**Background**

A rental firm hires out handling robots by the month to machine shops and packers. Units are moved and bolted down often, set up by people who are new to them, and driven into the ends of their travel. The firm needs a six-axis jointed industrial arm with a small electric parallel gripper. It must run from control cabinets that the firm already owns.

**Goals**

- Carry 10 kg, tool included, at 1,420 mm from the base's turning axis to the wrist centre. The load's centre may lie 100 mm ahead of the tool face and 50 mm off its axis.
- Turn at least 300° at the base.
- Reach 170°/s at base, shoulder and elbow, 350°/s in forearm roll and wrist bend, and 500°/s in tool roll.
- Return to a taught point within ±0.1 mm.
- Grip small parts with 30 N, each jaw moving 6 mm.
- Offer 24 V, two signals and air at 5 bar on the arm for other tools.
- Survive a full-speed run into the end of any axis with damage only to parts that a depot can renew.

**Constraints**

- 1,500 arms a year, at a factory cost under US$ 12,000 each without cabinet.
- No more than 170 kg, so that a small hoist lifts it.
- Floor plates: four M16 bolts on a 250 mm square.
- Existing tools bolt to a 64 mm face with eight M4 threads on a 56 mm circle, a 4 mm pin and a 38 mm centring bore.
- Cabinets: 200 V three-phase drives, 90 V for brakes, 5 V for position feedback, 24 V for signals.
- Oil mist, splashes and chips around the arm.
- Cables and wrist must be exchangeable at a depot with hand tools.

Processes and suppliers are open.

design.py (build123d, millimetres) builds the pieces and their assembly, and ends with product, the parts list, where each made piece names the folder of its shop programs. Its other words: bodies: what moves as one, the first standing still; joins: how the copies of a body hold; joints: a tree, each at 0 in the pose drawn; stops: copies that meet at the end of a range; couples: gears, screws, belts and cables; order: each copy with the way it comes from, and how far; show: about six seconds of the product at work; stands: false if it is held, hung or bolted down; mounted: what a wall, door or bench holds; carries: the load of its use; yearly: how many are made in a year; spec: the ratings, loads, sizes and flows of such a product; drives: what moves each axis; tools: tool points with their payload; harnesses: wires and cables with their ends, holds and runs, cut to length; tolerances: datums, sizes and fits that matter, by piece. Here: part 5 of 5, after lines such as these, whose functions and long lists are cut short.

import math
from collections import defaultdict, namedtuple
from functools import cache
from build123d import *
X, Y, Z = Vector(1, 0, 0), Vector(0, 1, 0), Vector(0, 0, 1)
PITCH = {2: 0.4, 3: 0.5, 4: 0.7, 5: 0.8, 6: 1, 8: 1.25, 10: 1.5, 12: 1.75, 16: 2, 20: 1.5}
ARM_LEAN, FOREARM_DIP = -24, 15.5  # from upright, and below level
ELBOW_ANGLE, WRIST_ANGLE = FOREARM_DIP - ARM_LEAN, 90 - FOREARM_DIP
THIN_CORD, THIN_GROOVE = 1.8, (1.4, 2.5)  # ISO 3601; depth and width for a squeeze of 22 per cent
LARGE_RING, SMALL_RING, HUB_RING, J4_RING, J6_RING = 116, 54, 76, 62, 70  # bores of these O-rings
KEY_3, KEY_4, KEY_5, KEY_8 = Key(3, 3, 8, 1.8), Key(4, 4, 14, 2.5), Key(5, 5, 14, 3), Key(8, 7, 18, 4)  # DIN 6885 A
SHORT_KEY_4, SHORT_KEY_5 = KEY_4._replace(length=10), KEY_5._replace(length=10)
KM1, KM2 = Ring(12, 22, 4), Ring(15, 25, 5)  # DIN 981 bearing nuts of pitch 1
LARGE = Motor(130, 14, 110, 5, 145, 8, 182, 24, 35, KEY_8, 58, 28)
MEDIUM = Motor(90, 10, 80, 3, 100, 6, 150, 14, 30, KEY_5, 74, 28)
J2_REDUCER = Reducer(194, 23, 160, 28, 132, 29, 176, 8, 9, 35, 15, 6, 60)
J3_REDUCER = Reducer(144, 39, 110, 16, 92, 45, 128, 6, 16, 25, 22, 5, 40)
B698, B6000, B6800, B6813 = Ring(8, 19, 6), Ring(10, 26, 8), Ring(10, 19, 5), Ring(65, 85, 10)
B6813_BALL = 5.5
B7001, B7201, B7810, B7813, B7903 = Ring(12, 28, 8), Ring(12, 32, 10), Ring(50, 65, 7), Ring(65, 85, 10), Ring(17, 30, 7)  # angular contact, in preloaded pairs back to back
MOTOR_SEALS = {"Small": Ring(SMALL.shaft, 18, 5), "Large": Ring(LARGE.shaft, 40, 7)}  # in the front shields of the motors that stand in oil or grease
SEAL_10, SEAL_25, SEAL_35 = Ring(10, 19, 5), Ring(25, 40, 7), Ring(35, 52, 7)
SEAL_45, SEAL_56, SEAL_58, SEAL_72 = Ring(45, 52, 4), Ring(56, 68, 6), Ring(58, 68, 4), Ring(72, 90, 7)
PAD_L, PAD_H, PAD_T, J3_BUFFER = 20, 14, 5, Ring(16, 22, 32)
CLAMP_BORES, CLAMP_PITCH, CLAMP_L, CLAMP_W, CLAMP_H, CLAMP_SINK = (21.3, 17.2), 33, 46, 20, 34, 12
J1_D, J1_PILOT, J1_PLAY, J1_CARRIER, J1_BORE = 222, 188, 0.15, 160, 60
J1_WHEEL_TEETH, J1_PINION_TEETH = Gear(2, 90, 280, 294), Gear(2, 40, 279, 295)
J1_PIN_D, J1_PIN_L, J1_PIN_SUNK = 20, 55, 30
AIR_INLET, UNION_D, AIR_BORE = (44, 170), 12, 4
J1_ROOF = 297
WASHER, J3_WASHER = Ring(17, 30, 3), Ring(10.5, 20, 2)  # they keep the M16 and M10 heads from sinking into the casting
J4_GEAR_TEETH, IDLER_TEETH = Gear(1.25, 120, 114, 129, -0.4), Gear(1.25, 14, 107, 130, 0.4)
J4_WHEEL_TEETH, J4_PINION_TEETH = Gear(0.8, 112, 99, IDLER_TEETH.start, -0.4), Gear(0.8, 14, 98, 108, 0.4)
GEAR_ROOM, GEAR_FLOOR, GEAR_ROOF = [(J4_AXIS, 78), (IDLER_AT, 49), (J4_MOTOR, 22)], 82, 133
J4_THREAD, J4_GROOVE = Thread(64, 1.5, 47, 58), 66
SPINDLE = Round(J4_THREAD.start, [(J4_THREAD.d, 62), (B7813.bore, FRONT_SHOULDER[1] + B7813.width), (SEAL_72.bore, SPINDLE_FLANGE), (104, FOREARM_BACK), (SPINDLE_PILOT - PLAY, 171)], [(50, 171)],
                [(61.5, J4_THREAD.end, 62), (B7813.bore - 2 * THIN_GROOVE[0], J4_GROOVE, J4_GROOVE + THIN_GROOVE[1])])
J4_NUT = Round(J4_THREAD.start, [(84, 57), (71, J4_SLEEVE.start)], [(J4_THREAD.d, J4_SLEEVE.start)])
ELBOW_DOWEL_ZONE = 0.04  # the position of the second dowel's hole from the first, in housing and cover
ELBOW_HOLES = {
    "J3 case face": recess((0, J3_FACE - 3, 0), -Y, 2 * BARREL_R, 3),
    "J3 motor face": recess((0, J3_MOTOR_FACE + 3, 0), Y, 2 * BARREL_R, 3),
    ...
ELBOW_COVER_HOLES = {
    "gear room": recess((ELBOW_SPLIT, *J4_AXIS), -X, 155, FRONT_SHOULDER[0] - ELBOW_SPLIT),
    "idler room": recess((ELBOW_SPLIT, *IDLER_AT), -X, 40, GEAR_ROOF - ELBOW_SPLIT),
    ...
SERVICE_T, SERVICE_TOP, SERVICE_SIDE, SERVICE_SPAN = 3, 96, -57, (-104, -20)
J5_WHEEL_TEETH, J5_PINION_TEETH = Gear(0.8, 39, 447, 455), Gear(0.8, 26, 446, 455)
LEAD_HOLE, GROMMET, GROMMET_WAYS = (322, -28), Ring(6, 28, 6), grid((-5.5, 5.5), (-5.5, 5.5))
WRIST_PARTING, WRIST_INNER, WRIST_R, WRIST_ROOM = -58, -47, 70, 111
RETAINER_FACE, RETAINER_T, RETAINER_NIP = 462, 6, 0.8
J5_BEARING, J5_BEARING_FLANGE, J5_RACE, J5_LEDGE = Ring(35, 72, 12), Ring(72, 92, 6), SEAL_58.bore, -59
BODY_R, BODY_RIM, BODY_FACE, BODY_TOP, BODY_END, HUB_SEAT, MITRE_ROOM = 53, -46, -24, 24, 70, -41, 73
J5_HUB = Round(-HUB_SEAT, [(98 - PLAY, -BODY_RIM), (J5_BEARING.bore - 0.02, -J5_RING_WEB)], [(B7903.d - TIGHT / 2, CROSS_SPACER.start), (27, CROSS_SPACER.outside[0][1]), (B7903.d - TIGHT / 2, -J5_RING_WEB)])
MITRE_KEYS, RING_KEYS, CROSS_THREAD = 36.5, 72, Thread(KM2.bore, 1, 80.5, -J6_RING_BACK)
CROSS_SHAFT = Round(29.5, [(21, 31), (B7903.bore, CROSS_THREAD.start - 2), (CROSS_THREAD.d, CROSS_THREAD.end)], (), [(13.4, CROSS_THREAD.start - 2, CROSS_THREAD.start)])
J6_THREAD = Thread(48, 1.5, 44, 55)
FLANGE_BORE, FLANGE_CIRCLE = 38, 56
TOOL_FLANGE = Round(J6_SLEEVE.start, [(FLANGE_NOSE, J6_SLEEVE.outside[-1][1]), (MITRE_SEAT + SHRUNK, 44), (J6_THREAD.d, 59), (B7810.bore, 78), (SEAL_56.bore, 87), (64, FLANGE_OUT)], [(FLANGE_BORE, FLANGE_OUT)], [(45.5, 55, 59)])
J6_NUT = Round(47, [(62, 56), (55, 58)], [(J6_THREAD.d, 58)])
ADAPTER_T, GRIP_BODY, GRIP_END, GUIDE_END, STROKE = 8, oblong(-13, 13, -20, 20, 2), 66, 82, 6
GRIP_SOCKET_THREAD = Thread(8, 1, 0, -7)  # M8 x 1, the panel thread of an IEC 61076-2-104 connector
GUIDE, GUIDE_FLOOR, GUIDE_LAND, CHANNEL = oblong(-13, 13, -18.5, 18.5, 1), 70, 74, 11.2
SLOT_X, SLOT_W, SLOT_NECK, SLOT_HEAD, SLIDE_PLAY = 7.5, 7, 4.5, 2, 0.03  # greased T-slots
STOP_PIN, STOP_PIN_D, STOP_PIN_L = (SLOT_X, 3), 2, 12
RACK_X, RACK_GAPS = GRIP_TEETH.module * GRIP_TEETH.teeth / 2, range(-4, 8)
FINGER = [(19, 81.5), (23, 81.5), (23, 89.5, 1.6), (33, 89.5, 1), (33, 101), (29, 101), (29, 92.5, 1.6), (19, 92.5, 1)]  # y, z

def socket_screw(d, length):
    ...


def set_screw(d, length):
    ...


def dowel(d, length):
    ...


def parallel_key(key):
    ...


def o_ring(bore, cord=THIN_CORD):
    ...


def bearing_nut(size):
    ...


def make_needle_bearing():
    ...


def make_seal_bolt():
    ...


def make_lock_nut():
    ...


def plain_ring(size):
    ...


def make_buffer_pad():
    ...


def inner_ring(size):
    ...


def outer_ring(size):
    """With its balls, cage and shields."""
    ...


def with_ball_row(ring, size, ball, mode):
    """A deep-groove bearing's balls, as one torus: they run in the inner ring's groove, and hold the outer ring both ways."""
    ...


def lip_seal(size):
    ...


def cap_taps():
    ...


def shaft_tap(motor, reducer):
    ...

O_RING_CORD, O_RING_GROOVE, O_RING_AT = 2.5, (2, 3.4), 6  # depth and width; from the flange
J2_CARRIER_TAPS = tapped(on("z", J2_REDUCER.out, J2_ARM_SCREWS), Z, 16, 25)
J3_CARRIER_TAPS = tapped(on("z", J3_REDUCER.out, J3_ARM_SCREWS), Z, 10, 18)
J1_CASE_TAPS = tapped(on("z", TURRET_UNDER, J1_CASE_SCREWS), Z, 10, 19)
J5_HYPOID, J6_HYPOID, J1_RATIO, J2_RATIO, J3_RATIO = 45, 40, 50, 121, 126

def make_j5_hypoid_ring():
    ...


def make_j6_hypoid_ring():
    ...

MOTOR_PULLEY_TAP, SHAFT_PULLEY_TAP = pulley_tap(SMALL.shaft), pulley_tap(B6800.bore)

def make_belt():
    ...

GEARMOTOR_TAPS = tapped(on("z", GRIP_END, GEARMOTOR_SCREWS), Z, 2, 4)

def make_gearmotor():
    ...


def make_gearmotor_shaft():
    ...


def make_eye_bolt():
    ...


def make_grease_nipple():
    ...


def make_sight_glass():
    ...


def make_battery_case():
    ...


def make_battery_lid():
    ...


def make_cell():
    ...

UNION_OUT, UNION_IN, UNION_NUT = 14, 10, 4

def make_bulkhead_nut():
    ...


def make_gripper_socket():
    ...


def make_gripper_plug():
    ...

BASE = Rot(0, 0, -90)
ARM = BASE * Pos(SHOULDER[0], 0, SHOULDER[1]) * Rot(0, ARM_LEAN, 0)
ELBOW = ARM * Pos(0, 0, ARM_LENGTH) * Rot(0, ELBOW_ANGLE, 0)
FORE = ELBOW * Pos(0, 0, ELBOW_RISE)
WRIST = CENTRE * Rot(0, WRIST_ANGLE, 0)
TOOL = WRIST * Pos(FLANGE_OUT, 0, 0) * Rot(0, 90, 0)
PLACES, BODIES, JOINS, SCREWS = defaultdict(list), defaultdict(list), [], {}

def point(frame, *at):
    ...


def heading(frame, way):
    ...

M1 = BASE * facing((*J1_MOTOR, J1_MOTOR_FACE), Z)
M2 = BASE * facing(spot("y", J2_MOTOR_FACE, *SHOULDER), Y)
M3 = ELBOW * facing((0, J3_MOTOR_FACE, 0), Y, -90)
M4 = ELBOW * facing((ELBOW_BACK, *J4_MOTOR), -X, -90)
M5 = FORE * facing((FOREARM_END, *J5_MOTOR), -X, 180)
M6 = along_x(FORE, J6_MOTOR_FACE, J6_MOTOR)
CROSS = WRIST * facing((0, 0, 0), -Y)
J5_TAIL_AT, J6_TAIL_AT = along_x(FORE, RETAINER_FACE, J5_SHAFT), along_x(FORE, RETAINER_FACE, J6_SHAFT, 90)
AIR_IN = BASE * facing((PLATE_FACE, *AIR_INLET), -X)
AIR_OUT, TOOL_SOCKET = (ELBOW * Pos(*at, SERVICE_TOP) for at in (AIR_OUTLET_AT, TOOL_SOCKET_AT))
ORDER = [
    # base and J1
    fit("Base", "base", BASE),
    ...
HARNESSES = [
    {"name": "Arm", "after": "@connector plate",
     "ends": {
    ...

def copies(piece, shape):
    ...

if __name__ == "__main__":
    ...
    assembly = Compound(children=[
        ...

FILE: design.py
        *copies("Stop pin", dowel(STOP_PIN_D, STOP_PIN_L)),  # Stop pin
        *copies("Battery case", make_battery_case()),  # Battery case
        *copies("Battery lid", make_battery_lid()),  # Battery lid
        *copies("Bearing 6000 inner", inner_ring(B6000)),  # Bearing 6000 inner
        *copies("Bearing 6000 outer", outer_ring(B6000)),  # Bearing 6000 outer
        *copies("Bearing 6800 inner", inner_ring(B6800)),  # Bearing 6800 inner
        *copies("Bearing 6800 outer", outer_ring(B6800)),  # Bearing 6800 outer
        *copies("Bearing 7810 inner", inner_ring(B7810)),  # Bearing 7810 inner
        *copies("Bearing 7810 outer", outer_ring(B7810)),  # Bearing 7810 outer
        *copies("Bearing 6813 inner", with_ball_row(inner_ring(B6813), B6813, B6813_BALL + 0.1, Mode.SUBTRACT)),  # Bearing 6813 inner
        *copies("Bearing 6813 outer", with_ball_row(outer_ring(B6813), B6813, B6813_BALL, Mode.ADD)),  # Bearing 6813 outer
        *copies("Bearing 698 inner", inner_ring(B698)),  # Bearing 698 inner
        *copies("Bearing 698 outer", outer_ring(B698)),  # Bearing 698 outer
        *copies("Bearing 7001 inner", inner_ring(B7001)),  # Bearing 7001 inner
        *copies("Bearing 7001 outer", outer_ring(B7001)),  # Bearing 7001 outer
        *copies("Bearing 7201 inner", inner_ring(B7201)),  # Bearing 7201 inner
        *copies("Bearing 7201 outer", outer_ring(B7201)),  # Bearing 7201 outer
        *copies("Bearing 7813 inner", inner_ring(B7813)),  # Bearing 7813 inner
        *copies("Bearing 7813 outer", outer_ring(B7813)),  # Bearing 7813 outer
        *copies("Bearing 7903 inner", inner_ring(B7903)),  # Bearing 7903 inner
        *copies("Bearing 7903 outer", outer_ring(B7903)),  # Bearing 7903 outer
        *copies("Belt", make_belt()),  # Belt
        *copies("Bulkhead nut", make_bulkhead_nut()),  # Bulkhead nut
        *copies("Cell", make_cell()),  # Cell
        *copies("Bearing nut 12", bearing_nut(KM1)),  # Bearing nut 12
        *copies("Bearing nut 15", bearing_nut(KM2)),  # Bearing nut 15
        *copies("Needle bearing", make_needle_bearing()),  # Needle bearing
        *copies("Buffer pad", make_buffer_pad()),  # Buffer pad
        *copies("J3 buffer", plain_ring(J3_BUFFER._replace(bore=J3_BUFFER.bore - 0.3))),  # J3 buffer
        *copies("Dowel 4x12", dowel(4, 12)),  # Dowel 4x12
        *copies("Dowel 4x24", dowel(4, 24)),  # Dowel 4x24
        *copies("Dowel 6x16", dowel(6, 16)),  # Dowel 6x16
        *copies("Dowel 6x36", dowel(6, 36)),  # Dowel 6x36
        *copies("Dowel 8x20", dowel(8, 20)),  # Dowel 8x20
        *copies("Dowel 12x32", dowel(12, 32)),  # Dowel 12x32
        *copies("J1 stop pin", dowel(J1_PIN_D, J1_PIN_L)),  # J1 stop pin
        *copies("Eye bolt", make_eye_bolt()),  # Eye bolt
        *copies("Gearmotor", make_gearmotor()),  # Gearmotor
        *copies("Gearmotor shaft", make_gearmotor_shaft()),  # Gearmotor shaft
        *copies("Grease nipple", make_grease_nipple()),  # Grease nipple
        *copies("Gripper plug", make_gripper_plug()),  # Gripper plug
        *copies("Gripper socket", make_gripper_socket()),  # Gripper socket
        *copies("J5 hypoid ring", make_j5_hypoid_ring()),  # J5 hypoid ring
        *copies("J6 hypoid ring", make_j6_hypoid_ring()),  # J6 hypoid ring
        *copies("Key 3x3x8", parallel_key(KEY_3)),  # Key 3x3x8
        *copies("Key 4x4x10", parallel_key(SHORT_KEY_4)),  # Key 4x4x10
        *copies("Key 4x4x14", parallel_key(KEY_4)),  # Key 4x4x14
        *copies("Key 5x5x10", parallel_key(SHORT_KEY_5)),  # Key 5x5x10
        *copies("Key 8x7x18", parallel_key(KEY_8)),  # Key 8x7x18
        *copies("Lip seal 10", lip_seal(SEAL_10)),  # Lip seal 10
        *copies("Lip seal 25", lip_seal(SEAL_25)),  # Lip seal 25
        *copies("Lip seal 35", lip_seal(SEAL_35)),  # Lip seal 35
        *copies("Lip seal 45", lip_seal(SEAL_45)),  # Lip seal 45
        *copies("Lip seal 56", lip_seal(SEAL_56)),  # Lip seal 56
        *copies("Lip seal 58", lip_seal(SEAL_58)),  # Lip seal 58
        *copies("Lip seal 72", lip_seal(SEAL_72)),  # Lip seal 72
        *copies("Lock nut", make_lock_nut()),  # Lock nut
        *copies("O-ring 54", o_ring(SMALL_RING)),  # O-ring 54
        *copies("O-ring 62", o_ring(J4_RING)),  # O-ring 62
        *copies("O-ring 70", o_ring(J6_RING)),  # O-ring 70
        *copies("O-ring 76", o_ring(HUB_RING)),  # O-ring 76
        *copies("O-ring 116", o_ring(LARGE_RING)),  # O-ring 116
        *copies("Seal bolt", make_seal_bolt()),  # Seal bolt
        *copies("Set screw M4x4", set_screw(4, 4)),  # Set screw M4x4
        *copies("Set screw M4x5", set_screw(4, 5)),  # Set screw M4x5
        *copies("Set screw M6x8", set_screw(6, 8)),  # Set screw M6x8
        *copies("Sight glass", make_sight_glass()),  # Sight glass
        *copies("Washer", plain_ring(WASHER)),  # Washer
        *copies("J3 washer", plain_ring(J3_WASHER)),  # J3 washer
        *copies("Screw M2x5", socket_screw(2, 5)),  # Screw M2x5
        *copies("Screw M2x8", socket_screw(2, 8)),  # Screw M2x8
        *copies("Screw M3x10", socket_screw(3, 10)),  # Screw M3x10
        *copies("Screw M4x8", socket_screw(4, 8)),  # Screw M4x8
        *copies("Screw M4x10", socket_screw(4, 10)),  # Screw M4x10
        *copies("Screw M4x12", socket_screw(4, 12)),  # Screw M4x12
        *copies("Screw M4x14", socket_screw(4, 14)),  # Screw M4x14
        *copies("Screw M4x16", socket_screw(4, 16)),  # Screw M4x16
        *copies("Screw M4x25", socket_screw(4, 25)),  # Screw M4x25
        *copies("Screw M4x45", socket_screw(4, 45)),  # Screw M4x45
        *copies("Screw M5x10", socket_screw(5, 10)),  # Screw M5x10
        *copies("Screw M5x12", socket_screw(5, 12)),  # Screw M5x12
        *copies("Screw M5x14", socket_screw(5, 14)),  # Screw M5x14
        *copies("Screw M5x16", socket_screw(5, 16)),  # Screw M5x16
        *copies("Screw M5x18", socket_screw(5, 18)),  # Screw M5x18
        *copies("Screw M5x20", socket_screw(5, 20)),  # Screw M5x20
        *copies("Screw M5x30", socket_screw(5, 30)),  # Screw M5x30
        *copies("Screw M5x35", socket_screw(5, 35)),  # Screw M5x35
        *copies("Screw M5x40", socket_screw(5, 40)),  # Screw M5x40
        *copies("Screw M6x12", socket_screw(6, 12)),  # Screw M6x12
        *copies("Screw M6x16", socket_screw(6, 16)),  # Screw M6x16
        *copies("Screw M6x20", socket_screw(6, 20)),  # Screw M6x20
        *copies("Screw M6x35", socket_screw(6, 35)),  # Screw M6x35
        *copies("Screw M6x60", socket_screw(6, 60)),  # Screw M6x60
        *copies("Screw M8x25", socket_screw(8, 25)),  # Screw M8x25
        *copies("Screw M8x45", socket_screw(8, 45)),  # Screw M8x45
        *copies("Screw M8x50", socket_screw(8, 50)),  # Screw M8x50
        *copies("Screw M10x30", socket_screw(10, 30)),  # Screw M10x30
        *copies("Screw M10x40", socket_screw(10, 40)),  # Screw M10x40
        *copies("Screw M10x55", socket_screw(10, 55)),  # Screw M10x55
        *copies("Screw M10x60", socket_screw(10, 60)),  # Screw M10x60
        *copies("Screw M16x60", socket_screw(16, 60)),  # Screw M16x60
    ])


# ================================================================ the product
YELLOW, RED, BLACK, BLACKENED = "#f2c213 paint", "#c8202c plastic", "#161616 paint", "blackened steel"
IRON, DUCTILE, CAST_ALLOY, BAR_ALLOY = "cast iron", "ductile iron", "aluminium A356", "aluminium 6061-T6"
GEAR_STEEL, SHAFT_STEEL, MILD, SHEET, SPRING_STEEL = "case-hardening steel 16MnCr5", "steel C45", "mild steel S235", "steel DC01", "spring steel"
STOP_STEEL = "structural steel S355"  # it bends far before it breaks


def made(folder, material, finish, **more):
    return {"folder": folder, "material": material, "finish": finish, **more}


def bought(name, grams, finish="steel", material="steel", taps=None, **more):
    threads = {"threads": [{"male": False, "d": taps.d, "pitch": PITCH[taps.d], "from": list(p), "to": list(p - taps.way * taps.depth)} for p in taps.at]} if taps else {}
    return {"bought": name, "grams": grams, "finish": finish, "material": material, **threads, **more}


def axial_thread(male, d, pitch, start, end):
    return {"male": male, "d": d, "pitch": pitch, "from": [0, 0, start], "to": [0, 0, end]}


def thread(size, piece):
    return axial_thread(True, size.d, size.pitch, size.start - piece.start, size.end - piece.start)


def nut_thread(size, piece):
    return axial_thread(False, size.d, size.pitch, 0, piece.inside[0][1] - piece.start)


def servo_parts(size, name, grams, case_taps=None, shaft_taps=None):
    return {f"{size} motor": bought(name, grams[0], BLACK, taps=case_taps), f"{size} rotor": bought(name, grams[1], taps=shaft_taps),
            f"{size} brake": bought(name, grams[2]), f"{size} pulse coder": bought(name, grams[3], RED, "PC"),
            **({f"{size} motor seal": bought(name, grams[4], "black rubber", "rubber NBR")} if size in MOTOR_SEALS else {})}


def reducer_parts(axis, name, grams, case_taps=None, carrier_taps=None):
    return {f"{axis} reducer case": bought(name, grams[0], BLACK, taps=case_taps), f"{axis} reducer carrier": bought(name, grams[1], taps=carrier_taps), f"{axis} reducer input": bought(name, grams[2])}


def hinge(name, on_body, moves, frame, way=Z, limits=None, drawn=0):
    joint = {"name": name, "type": "hinge", "on": on_body, "moves": moves, "at": point(frame, 0, 0, 0), "axis": heading(frame, way)}
    return {**joint, "range": [v - drawn for v in limits]} if limits else joint


def geared(follows, drive, ratio, follower, driver, **more):
    return {"follows": follows, "drive": drive, "ratio": ratio, "between": [follower, driver], **more}


def dowel_positions(holes, zone):
    """Datum A is the joint face and B the first dowel's hole."""
    first, second = (list(p - holes.way * holes.depth / 2) for p in holes.at)
    return {"datums": [list(holes.at[0] + Z * holes.d), first], "features": [{"at": at, "size": "H7", "position": zone} for at in (first, second)]}


GRIP_TURN = math.degrees(STROKE / RACK_X)
GEARMOTOR_OHMS = 60
GEARMOTOR = f"DC motor 17 mm with planetary gearbox 256:1, 24 V, {GEARMOTOR_OHMS} ohm, 0.4 N m at its continuous 0.16 A"

product = {
    "name": "Six-axis industrial arm, 10 kg at 1420 mm, with electric gripper",
    "yearly": 1500,
    "pieces": {
        "Base": made("base", IRON, "#3a3c3d paint"),
        "Turret": made("turret", DUCTILE, YELLOW),
        "Lower arm": made("lower_arm", CAST_ALLOY, YELLOW),
        "Elbow housing": made("elbow_housing", CAST_ALLOY, YELLOW),
        "Elbow cover": made("elbow_cover", CAST_ALLOY, YELLOW),
        "Forearm": made("forearm", CAST_ALLOY, YELLOW),
        "Wrist housing": made("wrist_housing", CAST_ALLOY, YELLOW),
        "Wrist cover": made("wrist_cover", CAST_ALLOY, YELLOW),
        "Wrist body": made("wrist_body", CAST_ALLOY, YELLOW),
        "Forearm cover": made("forearm_cover", "ABS", "#f2c213 plastic"),
        "Forearm gasket": made("forearm_gasket", "rubber NBR", "black rubber"),
        "Forearm end gasket": made("end_gasket", "foam", "dark grey rubber"),
        "Plate gasket": made("plate_gasket", "rubber NBR", "black rubber"),
        "Encoder cap gasket": made("cap_gasket", "rubber NBR", "black rubber"),
        "Encoder cap": made("encoder_cap", "PC", RED),
        "Cable tube": made("cable_tube", SHAFT_STEEL, "steel"),
        "J1 centre gear": made("j1_wheel", GEAR_STEEL, "steel"),
        "J1 pinion": made("j1_pinion", GEAR_STEEL, "steel"),
        "J4 spindle": made("j4_spindle", SHAFT_STEEL, "steel", threads=[thread(J4_THREAD, SPINDLE)]),
        "J4 ring gear": made("j4_gear", GEAR_STEEL, "steel"),
        "J4 split gear": made("j4_split_gear", GEAR_STEEL, "steel"),
        "J4 gear spring": made("j4_spring", SPRING_STEEL, "steel"),
        "J4 seal sleeve": made("j4_sleeve", GEAR_STEEL, "steel"),
        "J4 spacer": made("j4_spacer", MILD, "steel"),
        "J4 ring nut": made("j4_nut", SHAFT_STEEL, BLACKENED, threads=[nut_thread(J4_THREAD, J4_NUT)]),
        "J4 idler shaft": made("j4_idler", GEAR_STEEL, "steel"),
        "J4 idler wheel": made("j4_wheel", GEAR_STEEL, "steel"),
        "J4 pinion": made("j4_pinion", GEAR_STEEL, "steel"),
        "J5 wheel": made("j5_wheel", GEAR_STEEL, "steel"),
        "J5 motor pinion": made("j5_pinion", GEAR_STEEL, "steel"),
        "Cross spacer": made("cross_spacer", SHAFT_STEEL, "steel"),
        "J6 drive shaft": made("j6_drive_shaft", SHAFT_STEEL, "steel"),
        "J6 coupling": made("j6_coupling", SHAFT_STEEL, "steel"),
        "J5 hub": made("j5_hub", SHAFT_STEEL, "steel"),
        "Cross shaft": made("cross_shaft", SHAFT_STEEL, "steel", threads=[thread(CROSS_THREAD, CROSS_SHAFT)]),
        "J6 bearing housing": made("j6_housing", SHAFT_STEEL, BLACKENED),
        "Tool flange": made("tool_flange", SHAFT_STEEL, BLACKENED, threads=[thread(J6_THREAD, TOOL_FLANGE)]),
        "J6 spacer": made("j6_spacer", SHAFT_STEEL, "steel"),
        "J6 seal sleeve": made("j6_sleeve", GEAR_STEEL, "steel"),
        "J6 ring nut": made("j6_nut", SHAFT_STEEL, BLACKENED, threads=[nut_thread(J6_THREAD, J6_NUT)]),
        "Gripper adapter": made("adapter", BAR_ALLOY, "aluminium"),
        "Gripper pinion": made("gripper_pinion", SHAFT_STEEL, "steel"),
        "J2 stop post": made("j2_post", MILD, BLACKENED),
        "J3 stop pin": made("j3_pin", STOP_STEEL, BLACKENED),
        "J1 stop block": made("j1_stop", STOP_STEEL, BLACKENED),
        "J2 stop block": made("j2_stop", MILD, BLACKENED),
        "Wrist motor plate": made("wrist_plate", BAR_ALLOY, YELLOW),
        "J6 motor bracket": made("j6_bracket", BAR_ALLOY, "aluminium"),
        "Gripper housing": made("gripper_housing", BAR_ALLOY, "#77746c paint"),
        "Jaw guide": made("jaw_guide", SHAFT_STEEL, BLACKENED),
        "Jaw": made("jaw", "alloy steel 42CrMo4", BLACKENED),
        "Finger": made("finger", BAR_ALLOY, "aluminium"),
        "Gripper board": made("gripper_board", "FR4", "green plastic"),
        "Connector plate": made("connector_plate", SHEET, "#3a3c3d paint"),
        "Base cable bracket": made("base_bracket", SHEET, "zinc steel"),
        "Turret cable bracket": made("turret_bracket", SHEET, YELLOW),
        "Arm cable cover": made("cable_cover", SHEET, YELLOW),
        "Elbow cable box": made("cable_box", SHEET, YELLOW),
        "Service bracket": made("service_bracket", SHEET, YELLOW),
        "J4 cable bracket": made("j4_bracket", SHEET, "black paint"),
        "Forearm cable bracket": made("lead_bracket", SHEET, "zinc steel"),
        "Pinion shim": made("pinion_shim", SPRING_STEEL, "steel"),
        "Cross shim": made("cross_shim", SPRING_STEEL, "steel"),
        "J5 ring shim": made("j5_ring_shim", SPRING_STEEL, "steel"),
        "J6 housing shim": made("j6_shim", SPRING_STEEL, BLACKENED),
        "J6 nut bar": made("j6_nut_bar", MILD, "zinc steel"),
        "Bearing retainer": made("retainer", SHAFT_STEEL, "steel"),
        "J6 bearing retainer": made("j6_retainer", SHAFT_STEEL, "steel"),
        **servo_parts("Large", "AC servo motor 130 frame, 200 V 2.5 kW 8 N m 4000 rpm, with brake, absolute encoder and shaft oil seal", (6300, 2000, 1100, 150, 14), cap_taps(), shaft_tap(LARGE, J2_REDUCER)),
        **servo_parts("Medium", "AC servo motor 90 frame, 200 V 1 kW 4 N m 5000 rpm, with brake and absolute encoder", (2800, 800, 550, 150), None, shaft_tap(MEDIUM, J3_REDUCER)),
        **servo_parts("Small", "AC servo motor 60 frame, 200 V 350 W 0.65 N m 5000 rpm, with brake, absolute encoder and shaft oil seal", (900, 230, 190, 80, 4)),
        **reducer_parts("J1", "hollow cycloidal reducer with main bearings and seal, 490 N m, 50:1", (4300, 6600, 500), J1_CASE_TAPS),
        **reducer_parts("J2", "cycloidal reducer with main bearings and seal, 600 N m, 121:1", (3300, 5300, 500), None, J2_CARRIER_TAPS),
        **reducer_parts("J3", "cycloidal reducer with main bearings and seal, 245 N m, 126:1", (2100, 2300, 200), None, J3_CARRIER_TAPS),
        **{f"{axis} hypoid {part}": bought(f"hypoid reducer set {ratio}:1, hardened and lapped", grams, threads=[axial_thread(True, KM1.bore, 1, J5_WHEEL_TEETH.end - RETAINER_FACE, 1)] * (part == "pinion"))
           for axis, ratio, masses in (("J5", J5_HYPOID, (360, 200)), ("J6", J6_HYPOID, (390, 245))) for part, grams in zip(("ring", "pinion"), masses)},
        "Cross mitre gear": bought("mitre gear module 1.5, 46 teeth, bore 17 H7, hardened, ground teeth", 150),
        "Flange mitre gear": bought("mitre gear module 1.5, 46 teeth, bore 46 H7, hardened, ground teeth", 110),
        "Motor pulley": bought("timing pulley 3GT, 24 teeth, 9 wide, one flange, keyway", 31, taps=MOTOR_PULLEY_TAP),
        "Shaft pulley": bought("timing pulley 3GT, 21 teeth, 9 wide, one flange, keyway", 24, taps=SHAFT_PULLEY_TAP),
        "Belt": bought("timing belt 156-3GT-9", 4, "black rubber", "rubber"),
        **{f"J5 bearing {ring}": bought("preloaded crossed-roller bearing {} x {} x {}, flanged, with mounting holes and seal seat".format(*J5_BEARING), 200) for ring in ("inner", "outer")},
        **{f"Bearing {number} {ring}": {"bought": f"BEARING {number}"} for number in (698, 6000, 6800) for ring in ("inner", "outer")},
        **{f"Bearing {number} {ring}": bought(f"angular-contact ball bearing {number}, {angle} degrees, open, for pairing", grams)
           for number, angle, masses in ((7001, 30, (7, 14)), (7201, 40, (12, 24)), (7810, 25, (21, 31)), (7813, 25, (50, 76)), (7903, 25, (6, 11))) for ring, grams in zip(("inner", "outer"), masses)},
        "Needle bearing": bought("drawn-cup needle roller bearing HK 1712", 12),
        **{f"Bearing 6813 {ring}": bought("deep-groove ball bearing 6813", 63) for ring in ("inner", "outer")},
        **{f"Lip seal {s.bore}": bought(f"radial shaft seal {s.bore} x {s.d} x {s.width} NBR", round(s.d * s.width / 20), "black rubber", "rubber NBR") for s in (SEAL_10, SEAL_25, SEAL_35, SEAL_45, SEAL_56, SEAL_58, SEAL_72)},
        **{f"{axis} O-ring": {"bought": f"ORING {pilot - 2 * O_RING_GROOVE[0]}x{O_RING_CORD}"} for axis, pilot in (("J1", J1_PILOT), ("J2", J2_REDUCER.pilot), ("J3", J3_REDUCER.pilot))},
        **{f"Key {k.width}x{k.height}x{k.length}": bought(f"parallel key DIN 6885 A {k.width} x {k.height} x {k.length}", round(k.width * k.height * k.length * 0.007, 1)) for k in (KEY_3, KEY_4, KEY_8, SHORT_KEY_4, SHORT_KEY_5)},
        **{f"O-ring {bore}": {"bought": f"ORING {bore}x{THIN_CORD}"} for bore in (LARGE_RING, SMALL_RING, HUB_RING, J4_RING, J6_RING)},
        **{f"Bearing nut {s.bore}": bought(f"bearing lock nut DIN 981 M{s.bore} x 1, self-locking", grams, threads=[axial_thread(False, s.bore, 1, 0, s.width)]) for s, grams in ((KM1, 7), (KM2, 10))},
        **{name: {"bought": f"ISO4762 M{d}x{length}", "finish": BLACKENED} for name, (d, length) in SCREWS.items()},
        **{f"Set screw {size}": {"bought": f"ISO4026 {size}", "finish": BLACKENED} for size in ("M4x4", "M4x5", "M6x8")},
        "Lock nut": {"bought": "ISO7040 M5"},
        "Washer": {"bought": "ISO7089 M16", "finish": BLACKENED},
        "J3 washer": {"bought": "ISO7089 M10", "finish": BLACKENED},
        "Buffer pad": bought(f"self-adhesive polyurethane buffer {PAD_L} x {PAD_H} x {PAD_T}, 90 Shore A", 2, "black rubber", "rubber"),
        "J3 buffer": bought("polyurethane buffer bush {} x {} x {}, 90 Shore A".format(*J3_BUFFER), 7, "black rubber", "rubber"),
        "Seal bolt": bought("low-head sealing screw M6 x 8 with NBR ring", 3, BLACKENED, threads=[axial_thread(True, 6, PITCH[6], 0, -8)]),
        **{f"Dowel {size}": {"bought": f"ISO2338 {size}"} for size in ("4x12", "4x24", "6x16", "6x36", "8x20", "12x32")},
        "Stop pin": {"bought": f"ISO2338 {STOP_PIN_D}x{STOP_PIN_L}"},
        "J1 stop pin": bought(f"hardened dowel pin ISO 8734 {J1_PIN_D} m6 x {J1_PIN_L}", 133),
        "Eye bolt": bought("lifting eye bolt DIN 580 M10", 110, "zinc steel", threads=[axial_thread(True, 10, PITCH[10], 0, -17)]),
        "Grease nipple": bought("grease nipple DIN 71412 A M6", 3, "zinc steel", threads=[axial_thread(True, 6, PITCH[6], 0, -5.5)]),
        "Sight glass": bought("push-in oil sight glass 20 in a ribbed NBR jacket", 3, "#3a2a1c plastic", "rubber NBR"),  # window and jacket are one solid
        **{name + half: bought(f"padded cable clamp DIN 3015-1, {bore} mm", 11, "black plastic", "PP") for name, bore in zip(("Cable clamp", "Small cable clamp"), CLAMP_BORES) for half in ("", " cap")},
        "Grommet": bought("slit sealing grommet for four cables of {}, hole {}, wall {}".format(*GROMMET), 8, "black rubber", "rubber NBR"),
        "Earth washer": bought("serrated lock washer DIN 6798 A 5.3", 0.3, "zinc steel"),  # without its teeth
        **{name: bought(f"heavy-duty bulkhead connector size 10 B, {kind} crimp insert 42 + PE, 250 V 10 A", 190, "#8c8f91 paint", "aluminium") for name, kind in (("Inlet socket", "pin"), ("Signal socket", "socket"))},
        "Battery case": bought("panel battery case for four R14 cells, with 0.2 A resettable fuse", 70, "black plastic", "ABS"),
        "Battery lid": bought("lid of the battery case, with contacts", 25, "black plastic", "ABS"),
        "Cell": bought("alkaline cell LR14 1.5 V", 66),
        "Air union": bought("push-in bulkhead union for 6 mm hose", 18, "brass", "brass", threads=[axial_thread(True, UNION_D, 1, 0, -UNION_IN)]),
        "Tool socket": bought("M12 panel socket for rear mounting, 4 poles, potted, with its cable", 15, "chrome", "brass", threads=[axial_thread(True, UNION_D, 1, -SERVICE_T, UNION_OUT)]),
        "Bulkhead nut": bought("bulkhead lock nut M12 x 1", 4, "chrome", "brass", threads=[axial_thread(False, UNION_D, 1, 0, -UNION_NUT)]),
        "Gearmotor": bought(GEARMOTOR, 40, taps=GEARMOTOR_TAPS),
        "Gearmotor shaft": bought(GEARMOTOR, 2),
        "Gripper socket": bought("M8 panel connector, 4 poles, panel thread M8 x 1", 5, "chrome", "brass", threads=[axial_thread(True, *GRIP_SOCKET_THREAD)]),
        "Gripper plug": bought("M8 angled cable plug, 4 poles, push-on", 5, "black plastic", "TPU"),
    },
    "tolerances": {name: dowel_positions(holes["dowels"], ELBOW_DOWEL_ZONE) for name, holes in (("Elbow housing", ELBOW_HOLES), ("Elbow cover", ELBOW_COVER_HOLES))},
    "bodies": dict(BODIES),
    # Bearings on k5 seats, m6 dowels and the rubber rims of the lip seals are tight by their tolerance, and drawn at the plain size
    "joins": [*JOINS, ["Gripper pinion-1", "Gearmotor shaft-1", "glue"],  # retaining compound; the flat carries the torque
              *[[f"Buffer pad-{k}", f"J{(k + 1) // 2} stop block-1", "glue"] for k in range(1, 5)]],
    "joints": [
        hinge("J1", "base", "turret", BASE, Z, (-170, 170)),
        hinge("J2", "turret", "arm", ARM, Y, (-90, 160), ARM_LEAN),
        hinge("J3", "arm", "elbow", ELBOW, Y, (-185, 80), ELBOW_ANGLE),
        hinge("J4", "elbow", "forearm", FORE * Pos(GEAR_ROOF, 0, 0), X, (-170, 170)),
        hinge("J5", "forearm", "wrist", WRIST * Pos(0, WRIST_INNER, 0), Y, (-170, 170), WRIST_ANGLE),
        hinge("J6", "wrist", "flange", WRIST * Pos(BODY_END, 0, 0), X, (-170, 170)),
        hinge("J1 input", "turret", "J1 input", BASE * Pos(0, 0, J1_ROOF)),
        hinge("J1 rotor", "turret", "J1 rotor", M1),
        hinge("J2 rotor", "turret", "J2 rotor", M2),
        hinge("J3 rotor", "elbow", "J3 rotor", M3),
        hinge("J4 idler", "elbow", "J4 idler", idler),
        hinge("J4 rotor", "elbow", "J4 rotor", M4, -Z),
        hinge("J5 pinion", "forearm", "J5 pinion", J5_TAIL_AT),
        hinge("J5 rotor", "forearm", "J5 rotor", M5, -Z),
        hinge("J6 cross shaft", "wrist", "J6 cross shaft", CROSS * Pos(0, 0, J5_HUB.start)),
        hinge("J6 pinion", "forearm", "J6 pinion", J6_TAIL_AT),
        hinge("J6 rotor", "forearm", "J6 rotor", M6),
        hinge("grip", "flange", "grip", TOOL * Pos(0, 0, GRIP_END), -Z, (0, GRIP_TURN)),
        *[{"name": jaw, "type": "slide", "on": "flange", "moves": jaw, "at": point(TOOL, side * SLOT_X, 0, GUIDE_FLOOR + 2), "axis": heading(TOOL, -Y * side), "range": [0, STROKE]}
          for jaw, side in (("left jaw", 1), ("right jaw", -1))],
    ],
    "stops": [{"joint": jaw, "at": at, "between": [f"Stop pin-{k}", "Jaw guide-1"]} for k, jaw in ((1, "left jaw"), (2, "right jaw")) for at in (0, STROKE)],
    "couples": [
        geared("J1 input", "J1", J1_RATIO, "J1 reducer input-1", "J1 reducer carrier-1", unit=True),
        geared("J1 rotor", "J1 input", -J1_WHEEL_TEETH.teeth / J1_PINION_TEETH.teeth, "J1 pinion-1", "J1 centre gear-1"),
        geared("J2 rotor", "J2", J2_RATIO, "J2 reducer input-1", "J2 reducer carrier-1", unit=True),
        geared("J3 rotor", "J3", -J3_RATIO, "J3 reducer input-1", "J3 reducer carrier-1", unit=True),
        geared("J4 idler", "J4", -J4_GEAR_TEETH.teeth / IDLER_TEETH.teeth, "J4 idler shaft-1", "J4 ring gear-1"),
        geared("J4 rotor", "J4 idler", -J4_WHEEL_TEETH.teeth / J4_PINION_TEETH.teeth, "J4 pinion-1", "J4 idler wheel-1"),
        # Each hypoid unit is a matched ring and pinion without a case, in the wrist's own bearings
        geared("J5 pinion", "J5", J5_HYPOID, "J5 hypoid pinion-1", "J5 hypoid ring-1", unit=True),
        geared("J5 rotor", "J5 pinion", -J5_WHEEL_TEETH.teeth / J5_PINION_TEETH.teeth, "J5 motor pinion-1", "J5 wheel-1"),
        geared("J6 cross shaft", "J6", -1, "Cross mitre gear-1", "Flange mitre gear-1"),
        geared("J6 pinion", "J6 cross shaft", J6_HYPOID, "J6 hypoid pinion-1", "J6 hypoid ring-1", unit=True),  # it turns with J5 as well
        {"follows": "J6 rotor", "drive": "J6 pinion", "between": ["Motor pulley-1", "Shaft pulley-1"], "belt": "Belt-1"},
        geared("left jaw", "grip", STROKE / GRIP_TURN, "Jaw-1", "Gripper pinion-1"),
        geared("right jaw", "grip", STROKE / GRIP_TURN, "Jaw-2", "Gripper pinion-1"),
    ],
    "drives": [
        {"joint": "J1", "by": ["Large motor-1", "Large rotor-1"], "rated": 490, "peak": 1225, "speed": 210, "brake": True},
        {"joint": "J2", "by": ["Large motor-2", "Large rotor-2"], "rated": 600, "peak": 1500, "speed": 190, "brake": True},
        {"joint": "J3", "by": ["Medium motor-1", "Medium rotor-1"], "rated": 245, "peak": 612, "speed": 210, "brake": True},
        {"joint": "J4", "by": ["Small motor-1", "Small rotor-1"], "rated": 40, "peak": 110, "speed": 400, "brake": True},
        {"joint": "J5", "by": ["Small motor-3", "Small rotor-3"], "rated": 30, "peak": 85, "speed": 400, "brake": True},
        {"joint": "J6", "by": ["Small motor-2", "Small rotor-2"], "rated": 14, "peak": 21, "speed": 500, "brake": True, "with": "J5"},
        {"joint": "grip", "by": ["Gearmotor-1", "Gearmotor shaft-1"], "rated": 0.4, "peak": 0.41, "speed": 320},  # the board's current limit sets this peak: 55 N on each rack, 40 N at the pads
    ],
    "tools": [{"on": "Tool flange-1", "at": point(TOOL, 0, 0, FINGER[4][1]), "payload_kg": 10}],  # the arm's rating; this gripper's fingers carry 0.3 kg
    "carries": [{"on": ["Tool flange-1"], "newtons": 98}],
    "harnesses": HARNESSES,
    "order": ORDER,
    "show": [
        {"move": {"J1": -50, "J2": 52, "J3": -14, "J5": -38, "J6": 40}, "seconds": 1.3},
        {"move": {"grip": GRIP_TURN}, "seconds": 0.6},
        {"move": {"J1": 0, "J2": 15, "J3": -45, "J4": 70, "J5": -20, "J6": -45}, "seconds": 1.4},
        {"move": {"J1": 65, "J2": 45, "J3": -8, "J4": 0, "J5": -37, "J6": 60}, "seconds": 1.4},
        {"move": {"grip": 0}, "seconds": 0.6},
        {"move": {"J1": 0, "J2": 0, "J3": 0, "J5": 0, "J6": 0}, "seconds": 1.3},
    ],
    "stands": False,
    "mounted": ["Base-1"],
    "spec": {
        "grams": 130400,
        "mates": [["Tool flange-1", f"PCD {FLANGE_CIRCLE}"]],
        "work": [{"drive": "grip", "by": "motor", "out": "left jaw", "travel": STROKE, "newtons": 30, "rated": 400}],
        "flows": [{"of": "air", "bar": 5, "in": point(AIR_IN, 0, 0, UNION_OUT - 2), "out": point(AIR_OUT, 0, 0, UNION_OUT - 2), "bore": AIR_BORE}],  # for pneumatic tools
    },
}
